**Background**

A brand that sells science toys online wants a build-it-yourself water sprayer in the shape of a fire hydrant with a face, for children of eight and up. The child builds it at home and sees how water is lifted and thrown. Kits travel as single parcels. Most returns of such toys come from broken pieces, wrong wiring, or a toy that runs but won't spray.

**Goals**

- Draw water from a cup beside it or from a drinks bottle that it stands on.
- On a filled half-litre bottle, land the jet 1.5 m away on the same table.
- Spray within 5 s of a dry start.
- Move some part of the figure visibly in time with the pumping.
- Be built with one cross-head screwdriver and thumb pressure, without soldering.

**Constraints**

- 100,000 kits a year; a low-priced toy.
- At most 220 mm high, 100 mm wide and 75 mm deep when built, without any line to the cup.
- At most 170 g with batteries, without water.
- Replaceable household cells, 3 V; rated power 1.7 W.
- Bottle neck: 28 mm PCO 1881, thread 27.4 mm over 24.2 mm, pitch 2.7 mm.
- Play in runs of ten minutes, with wet hands and splashes.
- Withstand 50 N pressed on its top, 50 N on its switch control, and 2 bar in the water passages with the outlet held shut.
- A jam or crossed wires must not overheat it.
- EN 71 and EN IEC 62115: batteries reached only with a tool, and the cover's screw stays with the cover.
- The maker is a toy moulder with hand assembly benches. Moulds should simply open and shut; at most three pieces may need moving side cores.

# The design

**What the jet asks for**

I start with the water. A half-litre bottle has its lip about 205 mm above the table, and my outlet will sit 30 mm above the lip. A level jet falls 235 mm in 0.22 s, so landing 1.5 m away takes 6.9 m/s.

A small centrifugal pump is the simplest way to make a jet, but it can't draw air, so it won't lift water from a cup below it. It moves nothing that a child can see either. A piston pump does both: whatever drives the piston can also bob the hydrant's cap.

I take a 6 mm bore and a 7 mm stroke, which is 0.2 mL a stroke. At 1,100 strokes a minute the piston peaks at 0.40 m/s and pushes 11.4 mL/s. Through a 1.3 mm orifice that is 8.6 m/s, and I count on 8.4 after leakage. A 1.5 mm orifice gives 6.5 m/s and falls short. A 1.0 mm orifice gives 14.5 m/s, which needs 105 kPa, or 3 N on the piston before any friction.

**Fitting it into a hydrant**

The barrel is 45 mm across with a 1.35 mm skin, so 42.3 mm inside. Cells go in front and the pump behind, its axis 7.5 mm behind the centre. Two AA cells side by side against the same bay floor would reach 21.5 mm from the barrel's axis, where the inside of a 1.5 mm cover is at 21 mm. They would also add 23 g. Two AAA cells reach about 17 mm, so AAA it is.

The motor is a size 130 can, flat-sided, 25 x 20 x 15 mm. Lying front to back, its 38 mm shaft would leave 4 mm of the dome for a 3 mm strap to the cap. So it stands upright in the head, shaft down, and its pinion meets a crown gear whose axis runs front to back. One right-angle stage does everything.

The gear carries an eccentric cam, 12 mm across with 3.5 mm throw, in a crosswise window of the slider. I considered a one-sided cam with a return spring. The spring would have to free a stuck piston seal, about 1.1 N, and the motor would have to compress it on the delivery stroke, which is already the hard one. The window drives both ways and works in either direction of rotation, so a child who swaps the two motor leads still gets water.

**What the motor must pull**

Cells, fuse and winding make 2.65 ohms: 1.13 A at stall and 2.9 mN·m at the motor. Through 6 to 1 at 85% that is 14.8 mN·m at the cam. The worst piston force I allow is 3 N. On 3.5 mm that is 10.5 mN·m, and about 12.5 with greased rubbing. A 5 to 1 gear gives 12.3 and would stall. At 7 to 1 the gear outgrows the slider's legs, and the slider is already 41 mm wide. So: module 0.6, 8 teeth to 48.

In normal running the cam needs about 4.4 mN·m on average, against 5.9 at the fuse's 0.5 A holding current. The motor draws about 0.39 A, or 1.2 W.

The gear is PA6 on a 2 mm steel shaft, running in plain bores at both ends. The slider and pinion are acetal. The slider's shoes ride on two rails of an ABS deck, which also covers the switch and fuse.

**Keeping water where it belongs**

The cylinder is a T-shaped PP moulding with a ball valve in its foot and another in its left branch. The 3 mm balls are PP, light enough for air to work them, which matters for the dry start. The outlet has to leave at arm height, so 11 mm of bore stays below the piston at the bottom of its stroke. The air in it costs little, as so small a lift stretches it by under 1%. For air that slips back past the balls, I still count on only about 0.06 mL a dry stroke, so the pump needs some 30 strokes, under 2 s. A soft TPE lip on the HDPE plunger seals the bore.

The bottle cap grips the cylinder's foot and rests on a bulkhead in the case. Centred on the pump, it would reach 23.1 mm from the barrel's axis, through the wall. I shift it 2.5 mm forward of the pump, and it clears the wall by about 0.6 mm.

The case has no gasket. Water that gets in falls to the bulkhead, below every contact, and seeps out round the cap's rim and through the seam. A guard on the deck shuts off the fuse and the battery lugs at the top of the bay. The bridge contact's two lugs, lower down, stay exposed, but they are at the same potential and water across them does nothing.

**Moulds**

At this volume every plastic piece that isn't bought is injection moulded. The case is ABS, split into front and rear shells. A barrel moulded whole would have collar and brim as undercuts, and the child would have to lower the gear down a tube. The split costs a slight slope on the brim and collar faces, as draft. Only the cylinder and the piston need side cores. The three battery contacts are stamped brass, nickel plated.

Two coiled steel springs press on the cells' minus ends.

Motor, thermal cut-out, switch, fuse, screws, gear shaft, balls, eyelets and PVC tube are bought.

**What the factory builds, what the child builds**

Small or soldered things are done at the bench: contacts, fuse, switch, deck, supply leads, the motor's cut-out, valves, pinion and gear shaft. They are screwed, folded, soldered, staked, pressed on or trapped under the deck, so a parcel drop has little to shake loose.

The child seats the motor and presses its holder on. Each supply lead then meets a motor lead in a hollow post, trapped by a fluted peg against a brass sleeve. Next come the gear, the slider with the cam at its top, and the pump with the bottle cap. The piston is screwed to the slider, and a strap goes over the cylinder. Holder pegs are only 0.03 mm tight, which I estimate at 20 N each, and ledges in the rear shell stop them backing out. Six screws close the case, the top cap snaps on, and the tube and nozzle push in. The same six screws open it for service, with the top cap at the top of its stroke so that its rim clears the neck.

**Check against the brief**

- Size: met; 191 mm high of 220, 86.7 mm over nozzle and arm of 100, 67.5 mm deep of 75.
- Mass: my budget was 133 g, but the pieces add up to about 152 g. Under 170 g, to be weighed.
- 3 V, 1.7 W: met, at about 1.2 W running.
- Jet of 1.5 m from a bottle: 1.8 to 1.9 m worked out for the fastest water of each stroke, while the rest lands nearer; to be tested. With a cup, the outlet is only 54.5 mm up and the jet lands about 0.9 m away.
- Dry start in 5 s: under 2 s worked out, to be tested. The outlet must be left open, to let the air out.
- Visible motion: met; the cap bobs 7 mm, though at 18 strokes a second it shows as a quick shake.
- Screwdriver and thumbs: no soldering at home; push forces to be tested.
- Bottle neck: thread engages 1 mm deep; fit to be tested.
- 50 N on top: to be tested. The slider's strap sees about 44 MPa, with the load 11.4 mm off its 9 x 3 mm section. The gear shaft sees about 220 MPa where it leaves the hub. Annealed 304 yields at about 205 MPa, so the shaft is bought hard-drawn.
- 50 N on the button: goes through the switch into the deck and its three screws; to be tested.
- 2 bar: hoop stress at the bore is 0.4 MPa and PP yields at about 30, so the wall is strong enough; leakage and the hold of the nozzle are to be tested.
- Jam or crossed wires: swapped motor leads only reverse the motor. Both supply leads in one post make a short of about 4 A, which trips the fuse. In a jam on fresh cells, 1.13 A trips the fuse, which is sure to act at 1 A. On part-used cells a stall draws about 0.82 A and may not trip it, leaving some 1.3 W in the winding, or up to 1.9 W just below 1 A. That temperature must be tested. The fuse alone isn't enough here, so a self-resetting thermal cut-out lies flat on the motor's can, in series with one motor lead. It opens at 72 °C, and ABS softens at about 90 °C. It is 1.2 mm thick, in the 1.9 mm between can and strap, and adds about 0.01 ohm, under 1% of the circuit. Whether it opens in time, and stays shut through ten-minute runs, is to be tested.
- Battery access: the cover has a captive screw; to be confirmed in the EN IEC 62115 test, with EN 71 beside it.
- Side cores: met, two pieces of the three allowed.
- Cup or bottle: one tube serves both, through the open base; to be tested.
- Ten-minute runs, wet hands and splashes: to be tested.
- Parcel drop: to be tested.
- Price: not costed.

The thinnest margin is torque. If the grease is gone, 3 N asks 14.6 of the 14.8 mN·m, and part-used cells give only 10.6. The water's force falls as the pump slows, so it should keep running, with a shorter jet. That isn't shown yet: on part-used cells even the greased 12.5 mN·m is out of reach. Before release it must start and run at 2.4 V, or the bore has to shrink. There is no slip clutch; the fuse and the cut-out have to do that work.

design.py (build123d, millimetres) builds the pieces and their assembly, and ends with product, the parts list, where each made piece names the folder of its shop programs. Its other words: bodies: what moves as one, the first standing still; joins: how the copies of a body hold; joints: a tree, each at 0 in the pose drawn; holds_by: the pair that keeps a setting, or hand, or load; flexible: thin and springy; stops: copies that meet at the end of a range; loops: pins that close a linkage; couples: gears, screws, belts and cables; followers: pushed along until they touch; cables: drawn only; order: each copy with the way it comes from, and how far; show: about six seconds of the product at work; along: threaded on before the wire is fixed; beside: lies by the product; tube: a soft hose that may be pinched shut; prop: only held or worked on; in_place: wound, tied or threaded where it sits; yearly: how many are made in a year; spec: the ratings, loads, sizes and flows of such a product; turn: leaves its place by turning; drives: what moves each axis; tools: tool points with their payload. Part 1 of 2:

FILE: design.py
"""A battery toy in which one motor works a piston pump and bobs the hydrant's cap."""
import functools
import math

from build123d import *


# ---------------------------------------------------------------- mouldings
WALL, SKIN = 1.5, 1.35  # walls in general, and that of the turned case
RIB = 1.2
DRAFT = 0.6  # degrees, on ribs, posts and bores
SHOW_DRAFT = 1  # degrees, on faces that show
SEAM = 0.3  # width and depth of the shadow line between the shells
GAP = 0.2  # play of moulded pieces that run or drop in
FLOAT = 0.4  # play where the sizes of several mouldings add up, or nylon swells
SIDES = (1, -1)

# ---------------------------------------------------------------- case: the face looks to -y, the seam is y = 0
BARREL_R = 22.5
LIP_R, LIP_H, FOOT_HOLE_R = 32.5, 1.6, 27.5
BASE_R, BASE_H = 30.5, 14.5
SHOULDER_R, COVE_R, SHOULDER_ANGLE = 4, 5, 55
COLLAR_R, COLLAR_Z = 27, (96.5, 97, 107.5, 108.3)  # root, edge, edge, root
BRIM_R, BRIM_Z = 32.5, (128.5, 129.3, 141.2, 143)
DOME_R, DOME_Z = 18.5, 149
NECK_R, NECK_TOP, NECK_HOLE_R, NECK_BLEND = 8.5, 176, 5.3, 2
HUMP_W, HUMP_Y, HUMP_R = 13, 15.4, 5  # the hood over the slider's strap: width, reach behind the axis, edge radius
EDGE_R, DRUM_EDGE_R, EYE_EDGE_R = 1.2, 0.6, 0.4
BEAD_W, BEAD_H = 3.8, 1  # the four upright ribs of the barrel
NOTCH_R, NOTCH_Z = 5, 4  # arches for the tube
EYE_X, EYE_Y, EYE_Z, EYE_R, EYE_DRAFT = 11.5, -27, 118.3, 8.3, 3
EYE_SEAT_R, EYE_SEAT_DEPTH = 7.1, 1
NOSE_Z, NOSE_RING_D, NOSE_RING_Y = 102.3, 10, -27.5
ARM_Z, ARM_NECK_R, DRUM_R, DRUM_X = 54.5, 7.5, 13, (27.8, 37)
TONGUE_R, ARM_HOLE_D, TUNNEL_Y = 10.3, 7, 7
BULKHEAD_Z, BULKHEAD_HOLE_R = (13.5, 15), 15.5  # low enough for a round-shouldered bottle to clear the sole; the hole passes its tamper ring

# ---------------------------------------------------------------- screws and pegs
SCREW_D, SCREW_L, SCREW_HEAD_D, PILOT_D, CLEAR_D, WELL_D = 2.3, 8, 4.4, 1.8, 2.6, 5  # self-tappers, which their own thread locks
BOSS_D, BOSS_TOP, SCREW_SEAT = 5, 3, 5
CASE_SCREWS = [(s * x, z) for x, z in ((15.3, 156.5), (17, 66.5), (24, 13)) for s in SIDES]
PILOT_FLOORS = [y for y in (-10, -10.5, -14) for s in SIDES]
PEG_D, PEG_L, PEG_BAND, SOCKET_D, SOCKET_BAND = 3.2, 5.5, 2, 5.8, 3  # pegs press into hexagon sockets
GRIP, LIGHT_GRIP = 0.09, 0.03  # interference of plastics, and of those that a thumb presses in (20 N a peg); each such fit also has a ledge behind it, a stake or a cone
LEAD_IN = 0.4
SHAFT_GRIP = 0.02  # both steel shafts carry a straight knurl of 2.2, which bites 0.2 more; they are drawn plain

# ---------------------------------------------------------------- battery bay and cover
COVER_W, COVER_Z, COVER_CORNER, COVER_SEAT = 26.4, (35.5, 89.5), 2, -16.5
EAR_W, EAR_Z, EAR_RELIEF = 9.6, 28.3, 2.2
COVER_SCREW_Z, COVER_SCREW_SEAT, COVER_BOSS_END = 29.3, -18.6, -6
COVER_SCREW_L, WAIST_D, WAIST_L, KEEPER_D = 12, 1.8, 6.5, 2  # captive to EN IEC 62115: its thread is driven once through the cover's small hole, in which its waist then turns freely
VENT_X, VENT_Z, VENT_L, VENT_W = 6.3, (39.3, 86), 4.4, 2.2
COVER_RIB_Z, COVER_RIB_W = (43.5, 80.5), 6
TAB_X, TAB_W, TAB_L, TAB_T = 8, 4, 1.8, 1.2
PORT_Z, PORT_R, PORT_Y = 57.7, 11.3, -30.4  # the false outlet
PORT_STEPS = ((7.5, -32), (4.5, -33.3))
PORT_NUT_R, PORT_NUT_Y = 3.2, -35
PORT_BAND_R, PORT_BAND_Y, PORT_LUGS, PORT_LUG_W, PORT_LUG_Y = 12.3, -25.5, 6, 2.4, -28.8
CELL_D, CELL_L, CELL_X, CELL_Y = 10.3, 44.3, 6, -10.3  # IEC LR03 (AAA)
BAY_W, BAY_Z, BAY_FLOOR = 23, (37.5, 87.5), -5
DIVIDER_T, BAY_RIB_TOP = 0.95, -12.3
BARRIER_L = 10  # between the terminals the divider rises to meet a rib of the cover, so that no pin through a vent can bridge them
CRADLE_Z, CRADLE_W, CRADLE_H = (47, 62, 77), 1.2, 1.8  # small ribs in the corners beside each cell
CONTACT_T, CONTACT_W, CONTACT_H, CONTACT_SLOT = 0.4, 10.6, 10.4, 0.6
DIMPLE_D, DIMPLE_H = 3.4, 0.8
LUG_W, LUG_BEND_R, LUG_HOLE_D = 2.6, 0.4, 0.8  # lugs pass the bay's floor and are folded over behind it
TERMINAL_FOLD, BRIDGE_FOLD, LUG_HOLE_AT = 4.6, 2.5, 3.3  # from the contact's back
FUSE_D, FUSE_T, FUSE_PITCH, FUSE_LEG_D, FUSE_LEG_L = 6.9, 3, 5, 0.5, 7.5  # radial PTC disc
SPRING_D, SPRING_WIRE, SPRING_COILS, SPRING_FREE = 6, 0.5, 3, 7.5
SPRING_L = BAY_Z[1] - BAY_Z[0] - 2 * CONTACT_T - DIMPLE_H - CELL_L

# ---------------------------------------------------------------- switch and button
BUTTON_D, BUTTON_FACE = 7.5, -31.5
BUTTON_BACK, BUTTON_TRAVEL = -21.5, 2  # it lies loose on the plunger, captive behind its flange
FLANGE_W, FLANGE_SEAT = 7.8, -25.2
SWITCH_W, SWITCH_Y, PLUNGER_D, PLUNGER_END = 12, (-19, -12.5), 4.5, -25
SWITCH_LUG_Y, SWITCH_LUG_X = -14, 10

# ---------------------------------------------------------------- drive: 130 motor, 8 to 48 teeth, cam in a Scotch yoke; teeth, journals, cam and rails are silicone greased
MOTOR_Y, MOTOR_Z = 0.5, 134.5  # axis and front face
MOTOR_D, MOTOR_FLAT, MOTOR_L, MOTOR_SHAFT_L, ROTOR_L = 20, 15, 25, 9.5, 38  # 130 frame, with its standard shaft
MOTOR_NOSE, MOTOR_TAIL, SHAFT_D = (6, 1.6), (10, 2), 2  # diameter and length of its two bosses
MOTOR_LUG_X, MOTOR_LUG_Y, MOTOR_LUG_Z = 5.5, 8.6, 22.5
CUTOUT_W, CUTOUT_T, CUTOUT_L, CUTOUT_X, CUTOUT_Z = 3.8, 1.2, 5.8, 4.6, 18  # thermal cut-out, on the can's flat between holder and lug; thin enough to pass under the slider's strap
CUTOUT_TAB = (7.6, 8.6, 17.1)  # the end of its free tab, from the motor's axis and front face
HOLDER_Z, HOLDER_X, HOLDER_W, HOLDER_SEAT, CLIP_X = 145.5, 15.5, 7, 1, 13
POST_X, POST_Z, POST_D, POST_TOP = 25.5, 135.5, 6.5, 4  # wire posts
SLEEVE_D, SLEEVE_BORE, SLEEVE_L, SLEEVE_RIM = 4, 3.4, 3, (5.6, 0.3)
WIRE_PEG_D, WIRE_PEG_H, WIRE_PEG_FLUTES = 6.8, 3.5, 8
STEM_D, STEM_L, CRUSH_RIBS, CRUSH_W, CRUSH_L = 3, 3.2, 4, 0.8, 2  # the stem pinches each bare end, 0.38 thick, to 0.2; only its ribs touch the sleeve
WIRE_D, WIRE_ROOM = 1.1, 1.2  # 28 AWG, and the room for it under the peg's head
PEG_Y = POST_TOP + SLEEVE_RIM[1] + WIRE_ROOM
MODULE, PINION_TEETH, CROWN_TEETH, SHIFT, BACKLASH = 0.6, 8, 48, 0.3, 0.12
PRESSURE_ANGLE = math.radians(20)
RATIO = CROWN_TEETH / PINION_TEETH
PINION_TIP_R, PINION_ROOT_R, PINION_FACE, PINION_HUB = 3.15, 1.82, 6.3, (6.4, 1.2)
GEAR_Z, GEAR_R, CROWN_R = 115, 15.8, (14, 15.7)
CROWN_TIP, CROWN_ROOT = (2.1, 1.95), 3.35  # from the motor's axis; the teeth are taller at their outer end
GEAR_WEB_Y, GEAR_HUB_Y, GEAR_HUB_D = (5.5, 7), (4.1, 11.1), 4.6
GEAR_SHAFT_Y, GEAR_SHAFT_L, JOURNAL_D, JOURNAL_L = -6, 24, 2.1, 2.5  # a short journal at each end: all play together backs the teeth off by 0.2 of their 1.1
THRUST_GAP, END_FLOAT, FUNNEL_D = 0.05, 0.3, 3.2  # behind the gear, before it, and the mouth of its rear socket
STROKE = 7
THROW, CAM_D, CAM_TOP = STROKE / 2, 12, 10.8
DECK_W, DECK_Z, DECK_Y = 39, (91, 129.5), (-6.5, -5)
GUARD_W, GUARD_Z, GUARD_Y = 17, (85.8, 95), -2.3  # the room in the deck's splash guard, which shuts fuse and lugs off from the pump's mouth
DECK_SCREWS, DECK_SCREW_SEAT, DECK_POST_TOP, DECK_PILOT_FLOOR = ((0, 124.5), (14, 99), (-14, 99)), -7, -8.5, -20  # fitted at the factory
JOURNAL_BOSS_D, RAIL_X, RAIL_Z, RAIL_TOP = 8, 18.3, (102, 129), 0
YOKE_Z = GEAR_Z + THROW  # the cam stands at the top of its throw
YOKE_W, YOKE_H, YOKE_Y, LEG_IN = 35.6, 20, (7.4, 9.6), 16.2
SHOE_OUT, SHOE_Y = 20.5, (-2.5, 1.6)
STRAP_W, STRAP_Y, STRAP_TOP, STRAP_T, STRAP_FRONT = 9, (9.9, 12.9), 173, 3.2, -4.5
STRAP_TIP_T = 1.6  # its arm thins toward the stud, and stays 1 clear of the motor's shaft at the bottom of the stroke
STUD_D, STUD_TOP, STUD_SLIT, BARB, BARB_Z = 4, 185.5, 1.4, 0.4, 182.6
PIN_Z, PIN_D, PIN_TOP = 100.5, 5, 16.2  # boss for the piston's eye
WASHER_SCREW_L, WASHER_D = 6, 7

# ---------------------------------------------------------------- top cap
CAP_R, CAP_Z, CAP_EDGE_Z, CAP_CROWN_Z, CAP_EDGE_R = 17.4, 177, 186, 187.3, 3
CAP_BOSS_R, HEIGHT, CAP_HOLE_R = 8.4, 191, 3.5
CAP_RIBS, CAP_RIB_Z, CAP_HUB_R = 6, 184.2, 4.7  # the hub runs in the neck's hole and steadies the strap

# ---------------------------------------------------------------- pump: 6 bore x 7 stroke, 0.2 mL a turn, about 190 mL a minute after losses
PUMP_Y = 7.5
BORE, CYLINDER_D, CYLINDER_Z = 6, 10, (44, 84)
FOOT_D, FOOT_Z = 7.6, 20
BRANCH_D, OUTLET_D, OUTLET_X = 6.6, 7.6, (-38.4, -44.5)
TUBE_D, TUBE_BORE = 4, 2.5
TUBE_SOCKET_D, TUBE_IN, TUBE_LEAD = 3.7, 9, 2  # a funnel, then a grip that squeezes the tube by a fifth of its wall
PORT_D, CHAMBER_D, THROAT_D, BALL_D, BALL_LIFT = 3.8, 3.4, 2.2, 3, 0.5  # the valves
INLET_SEAT_Z, OUTLET_SEAT_X = 31.5, -21.5  # where the throats open into their seats
RETAINER_L, RETAINER_BORE, PRONG_L = 5.5, 2, 1.4  # too long to tumble in the bore
STAKE_D, STAKE_H = 1.6, 0.6  # a hot pin pushes the wall in behind each retainer, from both sides
WING_Z, WING_L, WING_X, WING_T, KEY_X, KEY_L = 79, 6, 7.8, 1.5, 5.6, 4
STRAP_PEG_X, STRAP_POST_TOP, SADDLE_X = 16.3, 5.5, 11.7
PLUNGER_OD, PLUNGER_BORE, PLUNGER_Z, BRACKET_Z = 5.7, 3.4, (67.5, 90), 94.5
LIP_D, LIP_T, LIP_L, LIP_PLUG = 6.4, 0.7, 4, (3.6, 4.5)  # the piston's sealing lip: 70 Shore A, silicone greased, drawn as moulded; it presses with 2.2 N and drags with 0.5
LIP_BARB, LIP_BARB_W, LIP_BARB_Z = 0.5, 2.2, 2.5  # two barbs catch in the plunger's windows and hold the lip against suction
NOZZLE_X, NOZZLE_D, NOZZLE_L, NOZZLE_FLUTES = -45.3, 10.4, 4.4, 8
NOZZLE_STEM, NOZZLE_TAPER, TAPER_L, ORIFICE_D = 5.5, 0.1, 5, 1.3  # the stem wedges in a 1 in 10 cone, with its head standing clear
# The bottle cap takes a 28 mm PCO 1881 neck: thread 27.4 over 24.2, pitch 2.7. Its own thread is 27.9 over 25.4, and engages 1 deep.
BOTTLE_D, BOTTLE_PITCH, BOTTLE_PLAY, BOTTLE_THREAD_H = 27.4, 2.7, 0.25, 1.25
THREAD_START, THREAD_LANDS, THREAD_ARC = 2.2, 3, 90  # one turn of buttress thread in three lands, too deep to strip: each is moulded through a slot in the roof, outside the bottle's lip
AIR_HOLE_Y, AIR_HOLE_D = 9.5, 1.2  # at the rear, away from the cells
CLOSURE_Y, CLOSURE_R, CLOSURE_RIM_R, CLOSURE_H = 5, 15.6, 17, 11.3
COLLAR_BAND = 0.5  # the short land that grips the cylinder's foot, with about 25 N
FIN_X, FIN_T, FIN_H, LEDGE_X, LEDGE_Z = 11.8, 2, 4, (8.5, 19.5), 28  # two fins on its roof lie between ledges of the shells and take the bottle's torque

# ---------------------------------------------------------------- what the toy works on
CUP_AT, CUP_R, CUP_H, CUP_WALL, CUP_FLOOR, WATER_H = (107.5, -7.5, 0), (25, 33), 31.5, 2, 2.5, 27
TUBE_AT = Location((0, PUMP_Y, 0), (0, 0, -9.6))  # the tube lies in an upright plane through the pump's axis
TUBE_WAY, TUBE_BENDS = [(0, FOOT_Z + TUBE_IN), (0, 2.8), (45, 4), (80.5, 46.5), (120, 42), (133, 17)], (16, 30, 38, 32)

# A ball of BALL_D lies in a 45 degree seat this far from the throat's mouth; a retainer, pressed home on the step at the chamber's end, stops it after BALL_LIFT.
# The balls are PP, weigh 0.13 mN and fit their chambers closely, so that air works them too. The level outlet ball rests 0.2 low with 1 mm2 open; the dry
# piston's 14 mL/s make 120 Pa across that, 0.4 mN, and seat it. The inlet ball lifts at 35 Pa. Dry, the pump draws 0.06 mL a stroke and fills in 30 strokes;
BALL_SEAT = BALL_D / math.sqrt(2) - THROAT_D / 2
RETAINER_AT = BALL_SEAT + BALL_LIFT + math.sqrt(BALL_D**2 - RETAINER_BORE**2) / 2
ON_BASE = (Align.CENTER, Align.CENTER, Align.MIN)
INSIDE, NOSE_ROOT, POST_ROOT, SHORT_ROOT = -34, -28, -24, -20  # levels beyond the wall from which ribs and posts rise; the skin trims them


# ================================================================ features that are drawn along y
def level(y):
    """A sketch plane at y, with the product's x and z."""
    return Plane.XZ.offset(-y)


def rising(x, z, root, top):
    return Plane(origin=(x, root, z), x_dir=(1, 0, 0), z_dir=(0, math.copysign(1, top - root), 0))


def post(x, z, d, root, top, draft=DRAFT, mode=Mode.ADD):
    """A round post, or a cored hole: d across at its top, and wider toward its root."""
    high = abs(top - root)
    with Locations(rising(x, z, root, top)):
        if draft:
            Cone(d / 2 + high * math.tan(math.radians(draft)), d / 2, high, align=ON_BASE, mode=mode)
        else:
            Cylinder(d / 2, high, align=ON_BASE, mode=mode)


def rib(x, z, w, h, root, top, r=0, draft=DRAFT, mode=Mode.ADD):
    """A rib, or a pocket: w (along x) by h (along z) at its top, and wider toward its root."""
    high = abs(top - root)
    grow = high * math.tan(math.radians(draft))
    with BuildSketch(rising(x, z, root, top), mode=Mode.PRIVATE) as foot:
        if r:
            RectangleRounded(w + 2 * grow, h + 2 * grow, r + grow)
        else:
            Rectangle(w + 2 * grow, h + 2 * grow)
    extrude(foot.sketch, amount=high, taper=draft, mode=mode)


def socket(x, z, peg_d, grip, top, floor):
    """A hexagon socket whose flats grip a round peg: a lead-in, a straight band, and a drafted core down to floor."""
    for start, deep, draft in ((top, SOCKET_BAND, 0), (top - SOCKET_BAND, top - SOCKET_BAND - floor, DRAFT)):
        with BuildSketch(rising(x, z, start, floor), mode=Mode.PRIVATE) as section:
            RegularPolygon((peg_d - grip) / 2, 6, major_radius=False)
        extrude(section.sketch, amount=deep, taper=draft, mode=Mode.SUBTRACT)
    post(x, z, peg_d - 0.3, top + 0.1, top - 0.6, draft=45, mode=Mode.SUBTRACT)


def peg(x, z, d, root, mouth, tip):
    """A peg that is straight where it grips, just inside its socket's mouth, and tapers to a lead-in."""
    if root > mouth:
        post(x, z, d, root, mouth)
    post(x, z, d, mouth, mouth - PEG_BAND, draft=0)
    high = mouth - PEG_BAND - tip
    post(x, z, d - 2 * high * math.tan(math.radians(6)), mouth - PEG_BAND, tip, draft=6)


def ledges(x, z, root, top):
    """Two level ribs, left and right, from x out into the wall."""
    for s in SIDES:
        rib(s * (x + BRIM_R) / 2, z, BRIM_R - x, RIB + 0.2, root, top, r=0.6, draft=0.5)


def rod(z, y, d, x0, x1, mode=Mode.ADD):
    """A round along x."""
    with Locations(((x0 + x1) / 2, y, z)):
        Cylinder(d / 2, abs(x1 - x0), rotation=(0, 90, 0), mode=mode)


def mid(pair):
    return sum(pair) / 2


def span(pair):
    return abs(pair[1] - pair[0])


# ================================================================ the case's skin
@functools.cache
def hull(t):
    """The turned form of the hydrant, t under its skin."""
    a = math.radians(SHOULDER_ANGLE)
    slope = (BASE_R - BARREL_R - (SHOULDER_R + COVE_R) * (1 - math.cos(a))) / math.sin(a)  # the straight between the shoulder's edge and the cove
    shoulder = Vector(BASE_R - SHOULDER_R, BASE_H)
    cove = Vector(BARREL_R + COVE_R, BASE_H + (SHOULDER_R + COVE_R) * math.sin(a) + slope * math.cos(a))
    turn = shoulder + Vector(math.cos(a), math.sin(a)) * (SHOULDER_R - t)
    rise = cove - Vector(math.cos(a), math.sin(a)) * (COVE_R + t)
    r = BARREL_R - t
    neck = (NECK_R - t, DOME_Z + math.sqrt((DOME_R - t) ** 2 - (NECK_R - t - BARREL_R + DOME_R) ** 2))
    rings = [((r, z[0] + t), (ring_r - t, z[1] + t), (ring_r - t, z[2] - t), (r, z[3] - t)) for ring_r, z in ((COLLAR_R, COLLAR_Z), (BRIM_R, BRIM_Z))]
    if t:
        sole = [(0, t), (FOOT_HOLE_R - 1, t), (BASE_R - t, t + 0.4)]
    else:
        sole = [(0, 0.5), (FOOT_HOLE_R - 1, 0.5), (LIP_R, 0), (LIP_R, LIP_H - 0.3), (BASE_R, LIP_H)]
    with BuildPart() as turned:
        with BuildSketch(Plane.XZ) as profile:
            with BuildLine():
                Polyline(*sole, (BASE_R - t, BASE_H))
                RadiusArc((BASE_R - t, BASE_H), turn, -(SHOULDER_R - t))
                Line(turn, rise)
                RadiusArc(rise, (r, cove.Y), COVE_R + t)
                Polyline((r, cove.Y), *rings[0], *rings[1], (r, DOME_Z))
                RadiusArc((r, DOME_Z), neck, -(DOME_R - t))
                Polyline(neck, (NECK_R - t, NECK_TOP - t - 0.2), (NECK_HOLE_R - 1, NECK_TOP - t + 0.1), (0, NECK_TOP - t + 0.1), sole[0])
            make_face()
            corners = [*rings[0][1:3], *rings[1][1:3], (NECK_R - t, NECK_TOP - t - 0.2)]
            fillet([profile.vertices().sort_by_distance(c)[0] for c in corners], max(EDGE_R - t, 0.4))
            fillet(profile.vertices().sort_by_distance(neck)[0], NECK_BLEND + t)
        revolve(axis=Axis.Z)
    return turned.part


@functools.cache
def arms(t, side):
    """Both arms of the front (-1) or rear (1) shell, t under their skin: a neck and a drum, and behind them a tunnel for the pump's branch."""
    with BuildPart() as drum:
        rod(ARM_Z, 0, 2 * (DRUM_R - t), DRUM_X[0] - 1, DRUM_X[1] + 1)
        rib(mid(DRUM_X), ARM_Z, span(DRUM_X) - 2 * t - 0.6, 30, -side * 1, side * 16, draft=SHOW_DRAFT, mode=Mode.INTERSECT)
    with BuildPart() as arm:
        if side < 0:
            rod(ARM_Z, 0, 2 * (ARM_NECK_R - t), 16, mid(DRUM_X))
        else:
            with BuildSketch(Plane.YZ.offset(12)):
                with BuildLine():
                    r, lean = ARM_NECK_R - t, math.radians(2)
                    edge = Vector(TUNNEL_Y + r * math.sin(lean), r * math.cos(lean))
                    wide = edge.Y + (edge.X + 1) * math.tan(lean)
                    Polyline((edge.X, ARM_Z + edge.Y), (-1, ARM_Z + wide), (-1, ARM_Z - wide), (edge.X, ARM_Z - edge.Y))
                    ThreePointArc((edge.X, ARM_Z - edge.Y), (TUNNEL_Y + r, ARM_Z), (edge.X, ARM_Z + edge.Y))
                make_face()
            extrude(amount=30)
            rib(0, ARM_Z, 2 * (DRUM_X[1] - t) - 0.6, 30, -1, 16, draft=SHOW_DRAFT, mode=Mode.INTERSECT)
        add(drum.part)
        split(bisect_by=Plane.XZ, keep=Keep.TOP if side < 0 else Keep.BOTTOM)
        if t < DRUM_EDGE_R:
            fillet(arm.edges().filter_by(lambda e: e.bounding_box().min.X > mid(DRUM_X) + 1 and abs(e.center().Y) > 0.1), DRUM_EDGE_R - t)
    with BuildPart() as both:
        add(arm.part)
        mirror(about=Plane.YZ)
    return both.part


@functools.cache
def hump(t):
    """The hood behind the neck, t under its skin."""
    with BuildPart() as hood:
        with BuildSketch(Plane.XZ) as side:
            Polygon((0, DOME_Z + 2), (HUMP_Y - t, DOME_Z + 2), (HUMP_Y - t, NECK_TOP - t - 0.8), (0, NECK_TOP - t - 0.2), align=None)
            fillet(side.vertices().group_by(Axis.X)[-1].sort_by(Axis.Y)[-1], HUMP_R - t)
        revolve(axis=Axis.Z)
        rib(0, DOME_Z, HUMP_W - 2 * t, 80, 2, HUMP_Y + 1, draft=SHOW_DRAFT, mode=Mode.INTERSECT)
    return hood.part


def eye_stalks(t, mode=Mode.ADD):
    for s in SIDES:
        post(s * EYE_X, EYE_Z, 2 * (EYE_R - t), -7, EYE_Y + (t + EYE_SEAT_DEPTH) * bool(t), draft=EYE_DRAFT, mode=mode)


def bead(angles):
    """Upright ribs between the base and the collar."""
    with BuildSketch(Plane.XY.offset(COVE_R + BASE_H), mode=Mode.PRIVATE) as section:
        for angle in angles:
            with Locations(Rot(0, 0, angle)):
                with Locations((0, BARREL_R + BEAD_H - 1)):
                    Trapezoid(BEAD_W + 0.4, 2, 80)
        fillet(section.vertices().filter_by(lambda v: math.hypot(v.X, v.Y) > BARREL_R), 0.4)
    extrude(section.sketch, amount=COLLAR_Z[1] + 0.5 - COVE_R - BASE_H)


@functools.cache
def arch(t):
    """The tube's way through both sides of the base, t larger all round."""
    with BuildPart() as way:
        with BuildSketch(Plane.YZ):
            with Locations((0, NOTCH_Z)):
                Circle(NOTCH_R + t)
                Rectangle(2 * (NOTCH_R + t), 8, align=(Align.CENTER, Align.MAX))
        extrude(amount=LIP_R + 5, both=True)
    return way.part


@functools.cache
def arch_rims():
    """The lip, carried up and over each arch."""
    with BuildPart() as rims:
        with BuildSketch(Plane.XZ):
            Polygon((BASE_R - 0.5, 0.8), (LIP_R, 0.8), (LIP_R, BASE_H), (BASE_R - 0.5, BASE_H), align=None)
        revolve(axis=Axis.Z)
        add(arch(WALL), mode=Mode.INTERSECT)
    return rims.part


@functools.cache
def openings():
    """What is open to the seam: the base, its two arches and the neck."""
    with BuildPart() as holes:
        with Locations((0, 0, -1)):
            Cylinder(FOOT_HOLE_R, 4, align=ON_BASE)
        add(arch(0))
        with Locations((0, 0, NECK_TOP)):
            Cylinder(NECK_HOLE_R, 6)
    return holes.part


def cover_outline(y, grow, relief=0):
    """The battery cover's outline with its ear, larger by grow, in a plane at y."""
    with BuildSketch(level(y), mode=Mode.PRIVATE) as outline:
        with Locations((0, mid(COVER_Z))):
            RectangleRounded(COVER_W + 2 * grow, span(COVER_Z) + 2 * grow, max(COVER_CORNER + grow, 0.5))
        with Locations((0, EAR_Z - relief)):
            Circle(EAR_W / 2 + grow)
            Rectangle(EAR_W + 2 * grow, 14, align=(Align.CENTER, Align.MIN))
        fillet(outline.vertices().filter_by(lambda v: abs(abs(v.X) - EAR_W / 2 - grow) < 0.01 and v.Y > EAR_Z + 1), max(COVER_CORNER - grow, 0.5))
    return outline.sketch


def bay(t, mode):
    """The cover's seat and the cells' bay, t into their walls."""
    if t:
        extrude(cover_outline(INSIDE, GAP + t + 0.2, EAR_RELIEF), amount=INSIDE - COVER_SEAT - t, taper=DRAFT, mode=mode)
    else:
        extrude(cover_outline(INSIDE, GAP + 0.2, EAR_RELIEF), amount=INSIDE - COVER_SEAT, taper=DRAFT, mode=mode)
    rib(0, mid(BAY_Z), BAY_W + 2 * t, span(BAY_Z) + 2 * t, COVER_SEAT - 1, BAY_FLOOR + t, r=t, mode=mode)


def tab_windows(mode):
    """Windows under the seat's top edge, for the cover's two tabs."""
    for s in SIDES:
        rib(s * TAB_X, COVER_Z[1] + 1.6, TAB_W + 1, 3.8, COVER_SEAT + 3, COVER_SEAT - TAB_T - GAP, mode=mode)


# ================================================================ case
@functools.cache
def make_front_shell():
    box_back = BAY_FLOOR + WALL
    pocket_z = MOTOR_Z + MOTOR_L / 2
    wing_seat = PUMP_Y - WING_T / 2
    with BuildPart() as pocket:  # the motor's pocket, with a cross of ribs for it to lie on
        rib(0, pocket_z, MOTOR_D + 2 * RIB + GAP, MOTOR_L + 2 * RIB + GAP, INSIDE, MOTOR_Y + 1, r=RIB, draft=0.5)
        rib(0, pocket_z, MOTOR_D - 0.35, MOTOR_L - 0.35, MOTOR_Y + 2, INSIDE, draft=0.5, mode=Mode.SUBTRACT)
        rib(0, pocket_z, MOTOR_D + 1, 1, INSIDE, MOTOR_Y - MOTOR_FLAT / 2, draft=0.5)
        rib(0, pocket_z, 1, MOTOR_L + 1, INSIDE, MOTOR_Y - MOTOR_FLAT / 2, draft=0.5)
        for d, z in ((MOTOR_NOSE[0] + 0.1, MOTOR_Z), (MOTOR_TAIL[0] + 0.1, MOTOR_Z + MOTOR_L)):
            with Locations((0, MOTOR_Y, z)):
                Cylinder(d / 2, 6, mode=Mode.SUBTRACT)
                Box(d, 4, 6, align=(Align.CENTER, Align.MIN, Align.CENTER), mode=Mode.SUBTRACT)
    with BuildPart() as inside:
        rib(0, mid(BULKHEAD_Z), 2 * BASE_R, span(BULKHEAD_Z) - 0.3, INSIDE, 0, draft=0.5)
        with Locations((0, CLOSURE_Y, mid(BULKHEAD_Z))):
            Cylinder(BULKHEAD_HOLE_R, 4, mode=Mode.SUBTRACT)
        bay(WALL, Mode.ADD)
        post(0, COVER_SCREW_Z, BOSS_D, COVER_SEAT, COVER_BOSS_END)
        add(pocket.part)
        for x, z in CASE_SCREWS:
            post(x, z, BOSS_D - 0.2, POST_ROOT, BOSS_TOP)
        for x, z in DECK_SCREWS:
            post(x, z, BOSS_D - 0.2, POST_ROOT, DECK_POST_TOP)
        ledges(LEDGE_X[0], LEDGE_Z, SHORT_ROOT, 0)
        for s in SIDES:
            rib(s * mid(LEDGE_X), LEDGE_Z, span(LEDGE_X) - 0.2, RIB + 0.05, -1, PUMP_Y - FIN_T / 2 - GAP, r=0.55)
            post(s * HOLDER_X, HOLDER_Z, SOCKET_D, SHORT_ROOT, HOLDER_SEAT)
            post(s * POST_X, POST_Z, POST_D, POST_ROOT, POST_TOP)
            post(s * STRAP_PEG_X, WING_Z, SOCKET_D, SHORT_ROOT, STRAP_POST_TOP)
            rib(s * (STRAP_PEG_X - 3), WING_Z, 2.4, 4.4, SHORT_ROOT, box_back - 0.5)
            rib(s * (HOLDER_X - 3.2), HOLDER_Z, 2.8, 4.2, SHORT_ROOT, HOLDER_SEAT - 1)
            rib(s * (HOLDER_X - 3.2), CASE_SCREWS[0][1], 2.8, 3, SHORT_ROOT, -0.5)
            for x, z, top in ((HOLDER_X, HOLDER_Z, HOLDER_SEAT), (STRAP_PEG_X, WING_Z, STRAP_POST_TOP)):
                socket(s * x, z, PEG_D, LIGHT_GRIP, top, POST_ROOT - 1)
            socket(s * POST_X, POST_Z, SLEEVE_D, GRIP, POST_TOP, POST_ROOT - 1)
            # slotted posts for the cylinder's wings, and saddles for its branch
            rib(s * (WING_X - 1.2), WING_Z, RIB, WING_L + 1, box_back - 0.5, wing_seat)
            for e in SIDES:
                rib(s * (WING_X - 0.5), WING_Z + e * (WING_L / 2 + 0.15 + RIB / 2), 3.6, RIB, box_back - 0.5, PUMP_Y + 2)
            rib(s * SADDLE_X, ARM_Z, RIB, 11, box_back - 0.5, PUMP_Y)
        rib(0, WING_Z, 2 * WING_X + 4, WING_L + 0.2, PUMP_Y + 2.1, PUMP_Y + 1.9 - LEAD_IN, draft=45, mode=Mode.SUBTRACT)
        rib(0, ARM_Z, 2 * SADDLE_X, RIB, box_back - 0.5, PUMP_Y - CYLINDER_D / 2)
        rod(ARM_Z, PUMP_Y, BRANCH_D, -15, 15, mode=Mode.SUBTRACT)
        # the button's guide, and the switch's nest behind it
        rib(0, NOSE_Z, FLANGE_W + 3.2, FLANGE_W + 3.2, NOSE_ROOT, SWITCH_Y[0])
        for s in SIDES:
            rib(0, NOSE_Z + s * (SWITCH_W / 2 + GAP + RIB / 2), SWITCH_W + 2 * GAP + 2 * RIB, RIB, NOSE_ROOT, SWITCH_Y[1] - 0.5)
            rib(s * (SWITCH_W / 2 + GAP + RIB / 2), NOSE_Z, RIB - 0.1, SWITCH_W + 2, NOSE_ROOT, SWITCH_LUG_Y - 1.5)
        rib(0, NOSE_Z, SWITCH_W + 1, SWITCH_W + 1, NOSE_ROOT, SWITCH_Y[0])
        with BuildPart(mode=Mode.INTERSECT):
            add(hull(WALL / 2))
    with BuildPart() as shell:
        add(hull(0), rotation=(0, 0, 90))
        add(arch_rims())
        bead((90, 180, 270))
        split(bisect_by=Plane.XZ, keep=Keep.TOP)
        add(arms(0, -1))
        eye_stalks(0)
        fillet(shell.edges().filter_by(GeomType.CIRCLE).filter_by(lambda e: abs(e.radius - EYE_R) < 0.01 and abs(e.arc_center.Y - EYE_Y) < 0.01), EYE_EDGE_R)
        post(0, NOSE_Z, NOSE_RING_D, FLANGE_SEAT - 0.6, NOSE_RING_Y, draft=SHOW_DRAFT)
        add(hull(SKIN), mode=Mode.SUBTRACT)
        add(arms(WALL, -1), mode=Mode.SUBTRACT)
        eye_stalks(WALL, Mode.SUBTRACT)
        add(openings(), mode=Mode.SUBTRACT)
        for s in SIDES:
            post(s * EYE_X, EYE_Z, 2 * EYE_SEAT_R, EYE_Y - 1, EYE_Y + EYE_SEAT_DEPTH, draft=EYE_DRAFT, mode=Mode.SUBTRACT)
            # the drum's end wall goes on behind the seam as a tongue
            with BuildPart():
                rod(ARM_Z, 0, 2 * TONGUE_R, s * (DRUM_X[1] - 3), s * (DRUM_X[1] + 1))
                rib(s * (DRUM_X[1] - WALL / 2 - 0.02), ARM_Z, WALL - 0.24, 30, 0, 11, mode=Mode.INTERSECT)
                rod(ARM_Z, PUMP_Y, ARM_HOLE_D, -40, 40, mode=Mode.SUBTRACT)
                rib(0, ARM_Z, 80, ARM_HOLE_D, 12, PUMP_Y, draft=0, mode=Mode.SUBTRACT)
        add(inside.part)
        bay(0, Mode.SUBTRACT)
        tab_windows(Mode.SUBTRACT)
        # in the bay: a wall between the cells, lips for the contacts and slots for their lugs
        with BuildPart():
            rib(0, mid(BAY_Z) + 2, DIVIDER_T, span(BAY_Z) - 3, BAY_FLOOR + 0.5, COVER_SEAT + GAP, draft=0.5)
            rib(0, BAY_Z[0], 4, 2 * (span(BAY_Z) - BARRIER_L), COVER_SEAT, BAY_RIB_TOP, mode=Mode.SUBTRACT)
        for z in CRADLE_Z:
            for k in (-1, 0, 1):
                rib(k * (BAY_W / 2 - 0.1), z, 2 * CRADLE_W + DIVIDER_T * (k == 0), 1, BAY_FLOOR + 0.5, BAY_FLOOR - CRADLE_H)
        for end, way, places in ((BAY_Z[0], 1, (-1, 1)), (BAY_Z[1], -1, (-1, 0, 1))):
            for k in places:
                rib(k * (BAY_W / 2 - 0.2), end + way * (CONTACT_SLOT + 0.5), 3.6 - abs(k), 1, BAY_FLOOR + 0.5, BAY_RIB_TOP)
            for s in SIDES:
                rib(s * CELL_X, end + way * 0.5, LUG_W + FLOAT, 1, BAY_FLOOR - 1, box_back + 1, draft=0, mode=Mode.SUBTRACT)
                rib(s * CELL_X, end, LUG_W + FLOAT, 2 * LUG_BEND_R, box_back - LUG_BEND_R, box_back + 1, draft=0, mode=Mode.SUBTRACT)
        # holes
        post(0, COVER_SCREW_Z, PILOT_D, COVER_SEAT - 1, COVER_BOSS_END + 1, draft=0, mode=Mode.SUBTRACT)
        post(0, COVER_SCREW_Z, CLEAR_D, COVER_SEAT - 1, COVER_SCREW_SEAT + WAIST_L, mode=Mode.SUBTRACT)  # the captive screw's thread backs out into this
        post(0, NOSE_Z, BUTTON_D + 2 * GAP, INSIDE, FLANGE_SEAT + 1, draft=0, mode=Mode.SUBTRACT)
        rib(0, NOSE_Z, FLANGE_W + 2 * GAP, FLANGE_W + 2 * GAP, SWITCH_Y[0] + 1, FLANGE_SEAT, mode=Mode.SUBTRACT)
        for (x, z), floor in zip(CASE_SCREWS, PILOT_FLOORS):
            post(x, z, PILOT_D - 0.25, BOSS_TOP + 1, floor, draft=0.5, mode=Mode.SUBTRACT)
        for x, z in DECK_SCREWS:
            post(x, z, PILOT_D - 0.2, DECK_POST_TOP + 1, DECK_PILOT_FLOOR, draft=0.5, mode=Mode.SUBTRACT)
    return shell.part


@functools.cache
def seam_line():
    """A shallow rebate along the rear shell's rim."""
    with BuildPart() as line:
        with Locations((0, 0, NOTCH_Z + NOTCH_R - 1)):
            Box(100, 2 * SEAM, HEIGHT, align=ON_BASE)
        add(hull(SEAM), mode=Mode.SUBTRACT)
        add(arms(SEAM, 1), mode=Mode.SUBTRACT)
        add(hump(SEAM), mode=Mode.SUBTRACT)
        with Locations((0, 0, COVE_R + BASE_H)):
            Box(2 * (BARREL_R + BEAD_H - SEAM), 2, COLLAR_Z[1] - COVE_R - BASE_H, align=ON_BASE, mode=Mode.SUBTRACT)
        with Locations((0, 0, 0)):
            Box(2 * (LIP_R - SEAM), 2, NOTCH_Z + NOTCH_R + WALL - SEAM, align=ON_BASE, mode=Mode.SUBTRACT)
    return line.part


@functools.cache
def make_rear_shell():
    socket_y = GEAR_HUB_Y[1] + THRUST_GAP  # the teeth push the gear against this face
    shaft_end = GEAR_SHAFT_Y + GEAR_SHAFT_L + FLOAT
    with BuildPart() as inside:
        rib(0, mid(BULKHEAD_Z), 2 * BASE_R, span(BULKHEAD_Z) - 0.3, -INSIDE, 0, draft=0.5)
        with Locations((0, CLOSURE_Y, mid(BULKHEAD_Z))):
            Cylinder(BULKHEAD_HOLE_R, 4, mode=Mode.SUBTRACT)
        rib(0, mid(BULKHEAD_Z), 2 * BULKHEAD_HOLE_R, 4, -1, CLOSURE_Y, draft=SHOW_DRAFT, mode=Mode.SUBTRACT)
        for x, z in CASE_SCREWS:
            post(x, z, WELL_D + 2 * RIB + 0.2, 26, 1)
        post(0, GEAR_Z, JOURNAL_BOSS_D - 0.4, 24, socket_y)
        for s in SIDES:  # ribs that keep the slider on its rails
            rib(s * (LEG_IN - 0.7), GEAR_Z, RIB + 0.2, YOKE_H + 2, COLLAR_R, YOKE_Y[1] + FLOAT, r=0.6)
        rib(0, CYLINDER_Z[0] + 4, 8, RIB + 0.2, -POST_ROOT, PUMP_Y + CYLINDER_D / 2 + 0.1, r=0.6)  # steadies the cylinder
        ledges(LEDGE_X[0], LEDGE_Z, -SHORT_ROOT, PUMP_Y + FIN_T / 2 + GAP)
        # ledges that keep both holders and the wire pegs from backing out
        ledges(HOLDER_X, HOLDER_Z, -SHORT_ROOT, MOTOR_Y + MOTOR_FLAT / 2 + WALL + GAP)
        ledges(STRAP_PEG_X - 1, WING_Z, -SHORT_ROOT, PUMP_Y + WING_T / 2 + WALL + GAP)
        ledges(POST_X - 1, POST_Z, -POST_ROOT, PEG_Y + WIRE_PEG_H + FLOAT)
        with BuildPart(mode=Mode.INTERSECT):
            add(hull(WALL / 2))
    with BuildPart() as shell:
        add(hull(0))
        add(arch_rims())
        bead((0, 90, 270))
        add(hump(0))
        split(bisect_by=Plane.XZ, keep=Keep.BOTTOM)
        add(arms(0, 1))
        add(seam_line(), mode=Mode.SUBTRACT)
        add(hull(SKIN), mode=Mode.SUBTRACT)
        add(arms(WALL, 1), mode=Mode.SUBTRACT)
        add(hump(WALL), mode=Mode.SUBTRACT)
        add(openings(), mode=Mode.SUBTRACT)
        for s in SIDES:  # room for the front shell's tongues, and the hole for the branch
            rod(ARM_Z, 0, 2 * TONGUE_R + GAP, s * (DRUM_X[1] - 3), s * (DRUM_X[1] + 1), mode=Mode.SUBTRACT)
            rod(ARM_Z, PUMP_Y, ARM_HOLE_D, s * (DRUM_X[1] - 3), s * (DRUM_X[1] + 1), mode=Mode.SUBTRACT)
        add(inside.part)
        for x, z in CASE_SCREWS:
            post(x, z, WELL_D, 30, SCREW_SEAT, mode=Mode.SUBTRACT)
            post(x, z, CLEAR_D, SCREW_SEAT + 1, 0, draft=0, mode=Mode.SUBTRACT)
            seat_d = BOSS_D - 0.1 if z > GEAR_Z else BOSS_D + 0.1  # the upper pair fit closely, as dowels for the gear's journals
            post(x, z, seat_d, -1, BOSS_TOP, mode=Mode.SUBTRACT)
            if z > GEAR_Z:
                post(x, z, seat_d, 0.9, 1 + LEAD_IN, draft=45, mode=Mode.SUBTRACT)
        post(0, GEAR_Z, JOURNAL_D, socket_y - 1, shaft_end, draft=0, mode=Mode.SUBTRACT)
        with Locations(rising(0, GEAR_Z, socket_y, shaft_end)):
            Cone(FUNNEL_D / 2, JOURNAL_D / 2, shaft_end - FLOAT - JOURNAL_L - socket_y, align=ON_BASE, mode=Mode.SUBTRACT)
        post(0, GEAR_Z, WELL_D, 24, shaft_end + RIB, mode=Mode.SUBTRACT)
    return shell.part


def cover_room(t, mode):
    """The hollow behind the battery cover and its false outlet, t under their skin."""
    with BuildPart() as room:
        rib(0, mid(COVER_Z), COVER_W - 2 * t - 0.2, span(COVER_Z) - 2 * t - 0.2, COVER_SEAT + 1, -BARREL_R, r=COVER_CORNER - t)
        with Locations((0, 0, mid(COVER_Z))):
            Cylinder(BARREL_R - t, 80, mode=Mode.INTERSECT)
        rib(0, COVER_Z[0] + 0.5, EAR_W - 2 * t - 0.4, 8 - 2 * t, COVER_SEAT + 1, -BARREL_R + t + 0.3)
        post(0, PORT_Z, 2 * (PORT_R - t), COVER_SEAT + 1, PORT_Y + t, draft=2)
        post(0, PORT_Z, 2 * (PORT_BAND_R - t), COVER_SEAT + 1, PORT_BAND_Y + t, draft=SHOW_DRAFT)
        for r, y in (*PORT_STEPS, (PORT_NUT_R - 0.3, PORT_NUT_Y)):
            post(0, PORT_Z, 2 * (r - t), PORT_Y + 3, y + t, draft=2)
    add(room.part, mode=mode)


@functools.cache
def make_battery_cover():
    with BuildPart() as band:  # the foot of the false outlet, and the lugs that stand on it
        with BuildSketch(level(PORT_BAND_Y)):
            with Locations((0, PORT_Z)):
                with PolarLocations(PORT_BAND_R - 1.1, PORT_LUGS):
                    Rectangle(2, PORT_LUG_W)
        extrude(amount=PORT_BAND_Y - PORT_LUG_Y, taper=SHOW_DRAFT)
        post(0, PORT_Z, 2 * PORT_BAND_R, COVER_SEAT, PORT_BAND_Y, draft=SHOW_DRAFT)
    with BuildPart() as cover:
        with Locations((0, 0, COVE_R + BASE_H)):
            Cylinder(BARREL_R, 80, align=ON_BASE)
        bead((180,))
        extrude(cover_outline(COVER_SEAT, 0), amount=8, taper=DRAFT, mode=Mode.INTERSECT)
        rib(0, EAR_Z - 5, 12, 2 * (COVER_SCREW_Z - EAR_Z + 5), -26, -BARREL_R, draft=0, mode=Mode.SUBTRACT)
        post(0, PORT_Z, 2 * PORT_R, COVER_SEAT, PORT_Y, draft=2)
        fillet(cover.faces().sort_by(Axis.Y)[0].edges(), 0.6)
        add(band.part)
        for r, y in PORT_STEPS:
            post(0, PORT_Z, 2 * r, PORT_Y + 1, y, draft=2)
            fillet(cover.faces().sort_by(Axis.Y)[0].edges(), 0.4)
        with BuildSketch(level(PORT_STEPS[-1][1])):
            with Locations((0, PORT_Z)):
                RegularPolygon(PORT_NUT_R, 6)
        extrude(amount=PORT_STEPS[-1][1] - PORT_NUT_Y, taper=2)
        cover_room(WALL, Mode.SUBTRACT)
        with BuildPart():  # ribs that hold the cells down, and one that parts the terminals
            for s in SIDES:
                for z in COVER_RIB_Z:
                    rib(s * CELL_X, z, COVER_RIB_W, 1, -BARREL_R, CELL_Y - CELL_D / 2 - 0.3)
            rib(0, BAY_Z[1] + 0.5 - BARRIER_L / 2, DIVIDER_T, BARRIER_L + 1, -BARREL_R, COVER_SEAT)
            with Locations((0, 0, mid(COVER_Z))):
                Cylinder(BARREL_R - WALL / 2, 80, mode=Mode.INTERSECT)
        for s in SIDES:
            rib(s * TAB_X, COVER_Z[1] + TAB_L / 2 - 0.5, TAB_W, TAB_L + 1, COVER_SEAT, COVER_SEAT - TAB_T)
        with BuildSketch(level(COVER_SEAT)):
            with Locations([(s * VENT_X, z) for s in SIDES for z in VENT_Z]):
                SlotOverall(VENT_L, VENT_W)
        extrude(amount=10, mode=Mode.SUBTRACT)
        post(0, COVER_SCREW_Z, WELL_D, -26, COVER_SCREW_SEAT, mode=Mode.SUBTRACT)
        post(0, COVER_SCREW_Z, KEEPER_D, COVER_SEAT + 1, -26, draft=0, mode=Mode.SUBTRACT)
    return cover.part

@functools.cache
def make_top_cap():
    """Drawn about its own axis, with z = 0 at the rim."""
    top, crown, edge = HEIGHT - CAP_Z, CAP_CROWN_Z - CAP_Z, CAP_EDGE_Z - CAP_Z
    floor, seat, bore = BARB_Z - 0.1 - CAP_Z, STRAP_TOP - CAP_Z, STUD_D / 2 + 0.1
    with BuildPart() as cap:
        with BuildSketch(Plane.XZ) as section:
            Polygon((CAP_R, 0), (CAP_R - 0.2, edge), (CAP_BOSS_R + 0.1, crown), (CAP_BOSS_R, top), (CAP_HOLE_R + 0.1, top), (CAP_HOLE_R, floor), (bore, floor),
                    (bore + 0.1, seat + 0.5), (bore + 0.5, seat), (CAP_HUB_R - 0.4, seat), (CAP_HUB_R, seat + 0.6), (CAP_HUB_R + 0.2, top - WALL),
                    (CAP_BOSS_R - WALL, top - WALL), (CAP_BOSS_R - WALL + 0.1, crown - WALL), (CAP_R - WALL - 0.2, edge - WALL), (CAP_R - WALL, 0), align=None)
            for corner, r in (((CAP_R, edge), CAP_EDGE_R), ((CAP_R - WALL, edge - WALL), CAP_EDGE_R - WALL), ((CAP_BOSS_R, top), 0.9), ((CAP_HOLE_R, top), 0.5), ((CAP_R, 0), 0.4)):
                fillet(section.vertices().sort_by_distance(corner)[0], r)
        revolve(axis=Axis.Z)
        with BuildPart():
            with BuildSketch(Plane.XY.offset(top - 1)):
                with PolarLocations((CAP_HOLE_R + CAP_R) / 2, CAP_RIBS):
                    Rectangle(CAP_R - CAP_HOLE_R - 1.8, 1.1)
            extrude(amount=CAP_RIB_Z - CAP_Z - top + 1, taper=DRAFT)
            with BuildSketch(Plane.XZ):
                Polygon((0, 0), (CAP_R - 1, 0), (CAP_R - 1, edge - 1.8), (CAP_R - 3, edge - 0.4), (CAP_BOSS_R - 0.7, crown - 0.7), (CAP_BOSS_R - 0.7, top - 0.7), (0, top - 0.7), align=None)
            revolve(axis=Axis.Z, mode=Mode.INTERSECT)
    return cap.part


@functools.cache
def make_button():
    """z = 0 is its face, and +z goes into the case."""
    long, flange = BUTTON_BACK - BUTTON_FACE, FLANGE_SEAT - BUTTON_FACE
    with BuildPart() as button:
        Cone(BUTTON_D / 2 - 0.06, BUTTON_D / 2, flange, align=ON_BASE)
        fillet(button.edges().sort_by(Axis.Z)[0], 0.6)
        with Locations((0, 0, flange)):
            Box(FLANGE_W, FLANGE_W, RIB, align=ON_BASE)
            Cone(BUTTON_D / 2 - 0.2, BUTTON_D / 2 - 0.25, long - flange, align=ON_BASE)
        with Locations((0, 0, PLUNGER_END - BUTTON_FACE)):
            Cylinder((PLUNGER_D + GAP) / 2, long, align=ON_BASE, mode=Mode.SUBTRACT)
        with Locations((0, 0, WALL)):
            Cone(PLUNGER_D / 2 - 0.5, PLUNGER_D / 2 - 0.4, long - WALL, align=ON_BASE, mode=Mode.SUBTRACT)
        chamfer(button.faces().sort_by(Axis.Z)[-1].inner_wires()[0].edges(), 0.3)
    return button.part


# ================================================================ drive
def guard_room(mode):
    """Room under the deck's splash guard for the fuse, the lugs and the black lead."""
    rib(0, mid(GUARD_Z), GUARD_W, span(GUARD_Z), DECK_Y[0] - 1, GUARD_Y, r=0.8, mode=mode)


@functools.cache
def make_gear_deck():
    """Covers the switch and the fuse, and carries the gear's bearing and the slider's rails"""
    boss_top, floor, well_d = GEAR_WEB_Y[0] - END_FLOAT, GEAR_SHAFT_Y + JOURNAL_L, GEAR_HUB_D + 0.5
    with BuildPart() as deck:
        rib(0, mid(DECK_Z), DECK_W, span(DECK_Z), *DECK_Y, r=2)
        rib(0, mid(GUARD_Z), GUARD_W + 2 * RIB, span(GUARD_Z) + 2 * RIB, DECK_Y[1], GUARD_Y + RIB, r=2)
        rib(0, DECK_Z[0] - 10, DECK_W, 20, DECK_Y[0], BAY_FLOOR + WALL + GAP, draft=0, mode=Mode.SUBTRACT)  # the guard's lower end laps over the bay's back
        guard_room(Mode.SUBTRACT)
        # the boss: a well that steadies the hub until the case is shut, with a funnel down to the journal
        post(0, GEAR_Z, JOURNAL_BOSS_D, DECK_Y[1], boss_top)
        with BuildSketch(Plane.XY.offset(GEAR_Z)):
            Polygon((0, DECK_Y[0]), (JOURNAL_D / 2, DECK_Y[0]), (JOURNAL_D / 2, floor), (well_d / 2 - 0.1, floor + 0.8), (well_d / 2, boss_top - LEAD_IN), (well_d / 2 + LEAD_IN, boss_top), (0, boss_top), align=None)
        revolve(axis=Axis((0, 0, GEAR_Z), (0, 1, 0)), mode=Mode.SUBTRACT)
        for s in SIDES:
            rib(s * RAIL_X, mid(RAIL_Z), RIB + 0.1, span(RAIL_Z), DECK_Y[1], RAIL_TOP, r=0.5)
            rib(0, NOSE_Z + s * 4, 8, RIB, DECK_Y[0], SWITCH_Y[1])
        chamfer(deck.edges().filter_by(lambda e: abs(e.center().Y - RAIL_TOP) < 0.01 and abs(e.center().X) > LEG_IN), 0.3)
        for x, z in DECK_SCREWS:  # wells for the heads, with a skirt that centres on the post
            post(x, z, WELL_D + 2 * RIB, DECK_Y[0], DECK_POST_TOP - WALL)
            post(x, z, WELL_D, DECK_Y[1] + 1, DECK_SCREW_SEAT, mode=Mode.SUBTRACT)
            post(x, z, BOSS_D - 0.1, DECK_POST_TOP - WALL - 1, DECK_POST_TOP, mode=Mode.SUBTRACT)
            post(x, z, BOSS_D - 0.1, DECK_POST_TOP - WALL - 0.1, DECK_POST_TOP - WALL + 0.3, draft=45, mode=Mode.SUBTRACT)
            post(x, z, CLEAR_D, DECK_SCREW_SEAT + 1, DECK_POST_TOP - 1, draft=0, mode=Mode.SUBTRACT)
    return deck.part


@functools.cache
def make_motor_holder():
    """A bridge over the motor, with guides for the slider's strap and clips for the leads"""
    under = MOTOR_Y + MOTOR_FLAT / 2
    with BuildPart() as holder:
        rib(0, 0, 2 * HOLDER_X + 5, HOLDER_W, under, under + WALL, r=1.5)
        for s in SIDES:
            peg(s * HOLDER_X, 0, PEG_D, under, HOLDER_SEAT, HOLDER_SEAT - PEG_L)
            rib(s * HOLDER_X, 0, 4.6, 1, under, HOLDER_SEAT)
            rib(s * HOLDER_X, 0, 1, 5.2, under, HOLDER_SEAT)
            rib(s * (STRAP_W / 2 + 0.4 + RIB / 2), 0, RIB, HOLDER_W - 1, under + WALL, STRAP_Y[1] + 0.3, r=0.5)
            for e in SIDES:
                rib(s * CLIP_X + e * (WIRE_D + 1.2) / 2, 0, 1.1, HOLDER_W - 3, under + WALL, under + WALL + 2.6)
    return holder.part


def involute(angle):
    return math.tan(angle) - angle


PINION_BASE_R = MODULE * PINION_TEETH / 2 * math.cos(PRESSURE_ANGLE)
PINION_HALF_TOOTH = (math.pi / 2 + 2 * SHIFT * math.tan(PRESSURE_ANGLE) - 0.05) / PINION_TEETH + involute(PRESSURE_ANGLE)  # on the base circle


@functools.cache
def make_pinion():
    """z = 0 is the free end of its teeth"""
    radii = [PINION_BASE_R + (PINION_TIP_R - PINION_BASE_R) * (k / 5) ** 1.5 for k in range(6)]
    flank = [(r, PINION_HALF_TOOTH - involute(math.acos(PINION_BASE_R / r))) for r in radii]
    left, right = ([(r * math.cos(a), s * r * math.sin(a)) for r, a in flank] for s in SIDES)
    root = [(1.5 * math.cos(PINION_HALF_TOOTH), s * 1.5 * math.sin(PINION_HALF_TOOTH)) for s in SIDES]
    with BuildSketch() as tooth:
        with BuildLine():
            Spline(*left)
            RadiusArc(left[-1], right[-1], PINION_TIP_R)
            Spline(*right)
            Polyline(right[0], root[1], root[0], left[0])
        make_face()
    with BuildPart() as pinion:
        with BuildSketch():
            Circle(PINION_ROOT_R)
            with PolarLocations(0, PINION_TEETH):
                add(tooth.sketch)
        extrude(amount=PINION_FACE)
        with Locations((0, 0, PINION_FACE)):
            Cylinder(PINION_HUB[0] / 2, PINION_HUB[1], align=ON_BASE)
        Cylinder((SHAFT_D - SHAFT_GRIP) / 2, 20, mode=Mode.SUBTRACT)
        chamfer(pinion.faces().sort_by(Axis.Z)[-1].inner_wires()[0].edges(), 0.3)
    return pinion.part


def crown_section(r, tip):
    """A crown tooth at radius r: the rack that runs with the pinion there, less the backlash."""
    pitch_r = r / RATIO
    angle = math.acos(PINION_BASE_R / pitch_r)
    thick = 2 * math.pi * r / CROWN_TEETH - 2 * pitch_r * (PINION_HALF_TOOTH - involute(angle)) - BACKLASH
    half = [(thick / 2 + (h - pitch_r) * math.tan(angle), MOTOR_Y + h) for h in (tip, CROWN_ROOT + 0.02)]
    return [half[0], half[1], (-half[1][0], half[1][1]), (-half[0][0], half[0][1])]


@functools.cache
def make_crown_gear():
    """Its axis is z, at the levels that y has in the toy; the cam lies toward -y"""
    ring = MOTOR_Y + CROWN_ROOT
    with BuildPart() as tooth:
        for r, tip in zip(CROWN_R, CROWN_TIP):
            with BuildSketch(Plane.YZ.offset(r)):
                Polygon(*crown_section(r, tip), align=None)
        loft(ruled=True)
    with BuildPart() as gear:
        with BuildSketch(Plane.XZ):
            Polygon((0, GEAR_HUB_Y[0]), (GEAR_HUB_D / 2, GEAR_HUB_Y[0]), (GEAR_HUB_D / 2 + 0.05, GEAR_WEB_Y[0]), (CROWN_R[0] - 0.15, GEAR_WEB_Y[0]), (CROWN_R[0] - 0.1, ring),
                    (GEAR_R, ring), (GEAR_R - 0.05, GEAR_WEB_Y[1]), (GEAR_HUB_D / 2 + 0.05, GEAR_WEB_Y[1]), (GEAR_HUB_D / 2, GEAR_HUB_Y[1]), (0, GEAR_HUB_Y[1]), align=None)
        revolve(axis=Axis.Z)
        with PolarLocations(0, CROWN_TEETH, start_angle=180 / CROWN_TEETH):
            add(tooth.part)
        with BuildPart() as cam:
            with Locations((0, -THROW, GEAR_WEB_Y[1])):
                Cone(CAM_D / 2 + 0.02, CAM_D / 2 - 0.02, CAM_TOP - GEAR_WEB_Y[1], align=ON_BASE)
                chamfer(cam.edges().sort_by(Axis.Z)[-1], 2 * LEAD_IN)
                Cone(CAM_D / 2 - 1.65, CAM_D / 2 - 1.6, CAM_TOP - GEAR_WEB_Y[1], align=ON_BASE, mode=Mode.SUBTRACT)
        Cylinder((SHAFT_D - SHAFT_GRIP) / 2, 30, mode=Mode.SUBTRACT)
        chamfer(gear.faces().sort_by(Axis.Z)[-1].inner_wires()[0].edges(), 0.3)
    return gear.part


def yoke_ways(mode):
    """The shoes' grooves and the cam's window, each with its lead-in."""
    groove = RIB + 0.1 + 2 * GAP
    for s in SIDES:
        rib(s * RAIL_X, 0, groove, YOKE_H + 2, SHOE_Y[0] - 1, RAIL_TOP + 0.05, mode=mode)
        rib(s * RAIL_X, 0, groove, YOKE_H + 1, SHOE_Y[0], SHOE_Y[0] + 0.3, draft=45, mode=mode)
    for grow, deep, taper in ((0, span(YOKE_Y), 0), (2 * LEAD_IN, LEAD_IN, 45)):
        with BuildSketch(level(YOKE_Y[0]), mode=Mode.PRIVATE) as window:
            SlotOverall(CAM_D + STROKE + 1 + grow, CAM_D + FLOAT + grow)
        extrude(window.sketch, amount=-deep, taper=taper, mode=mode)
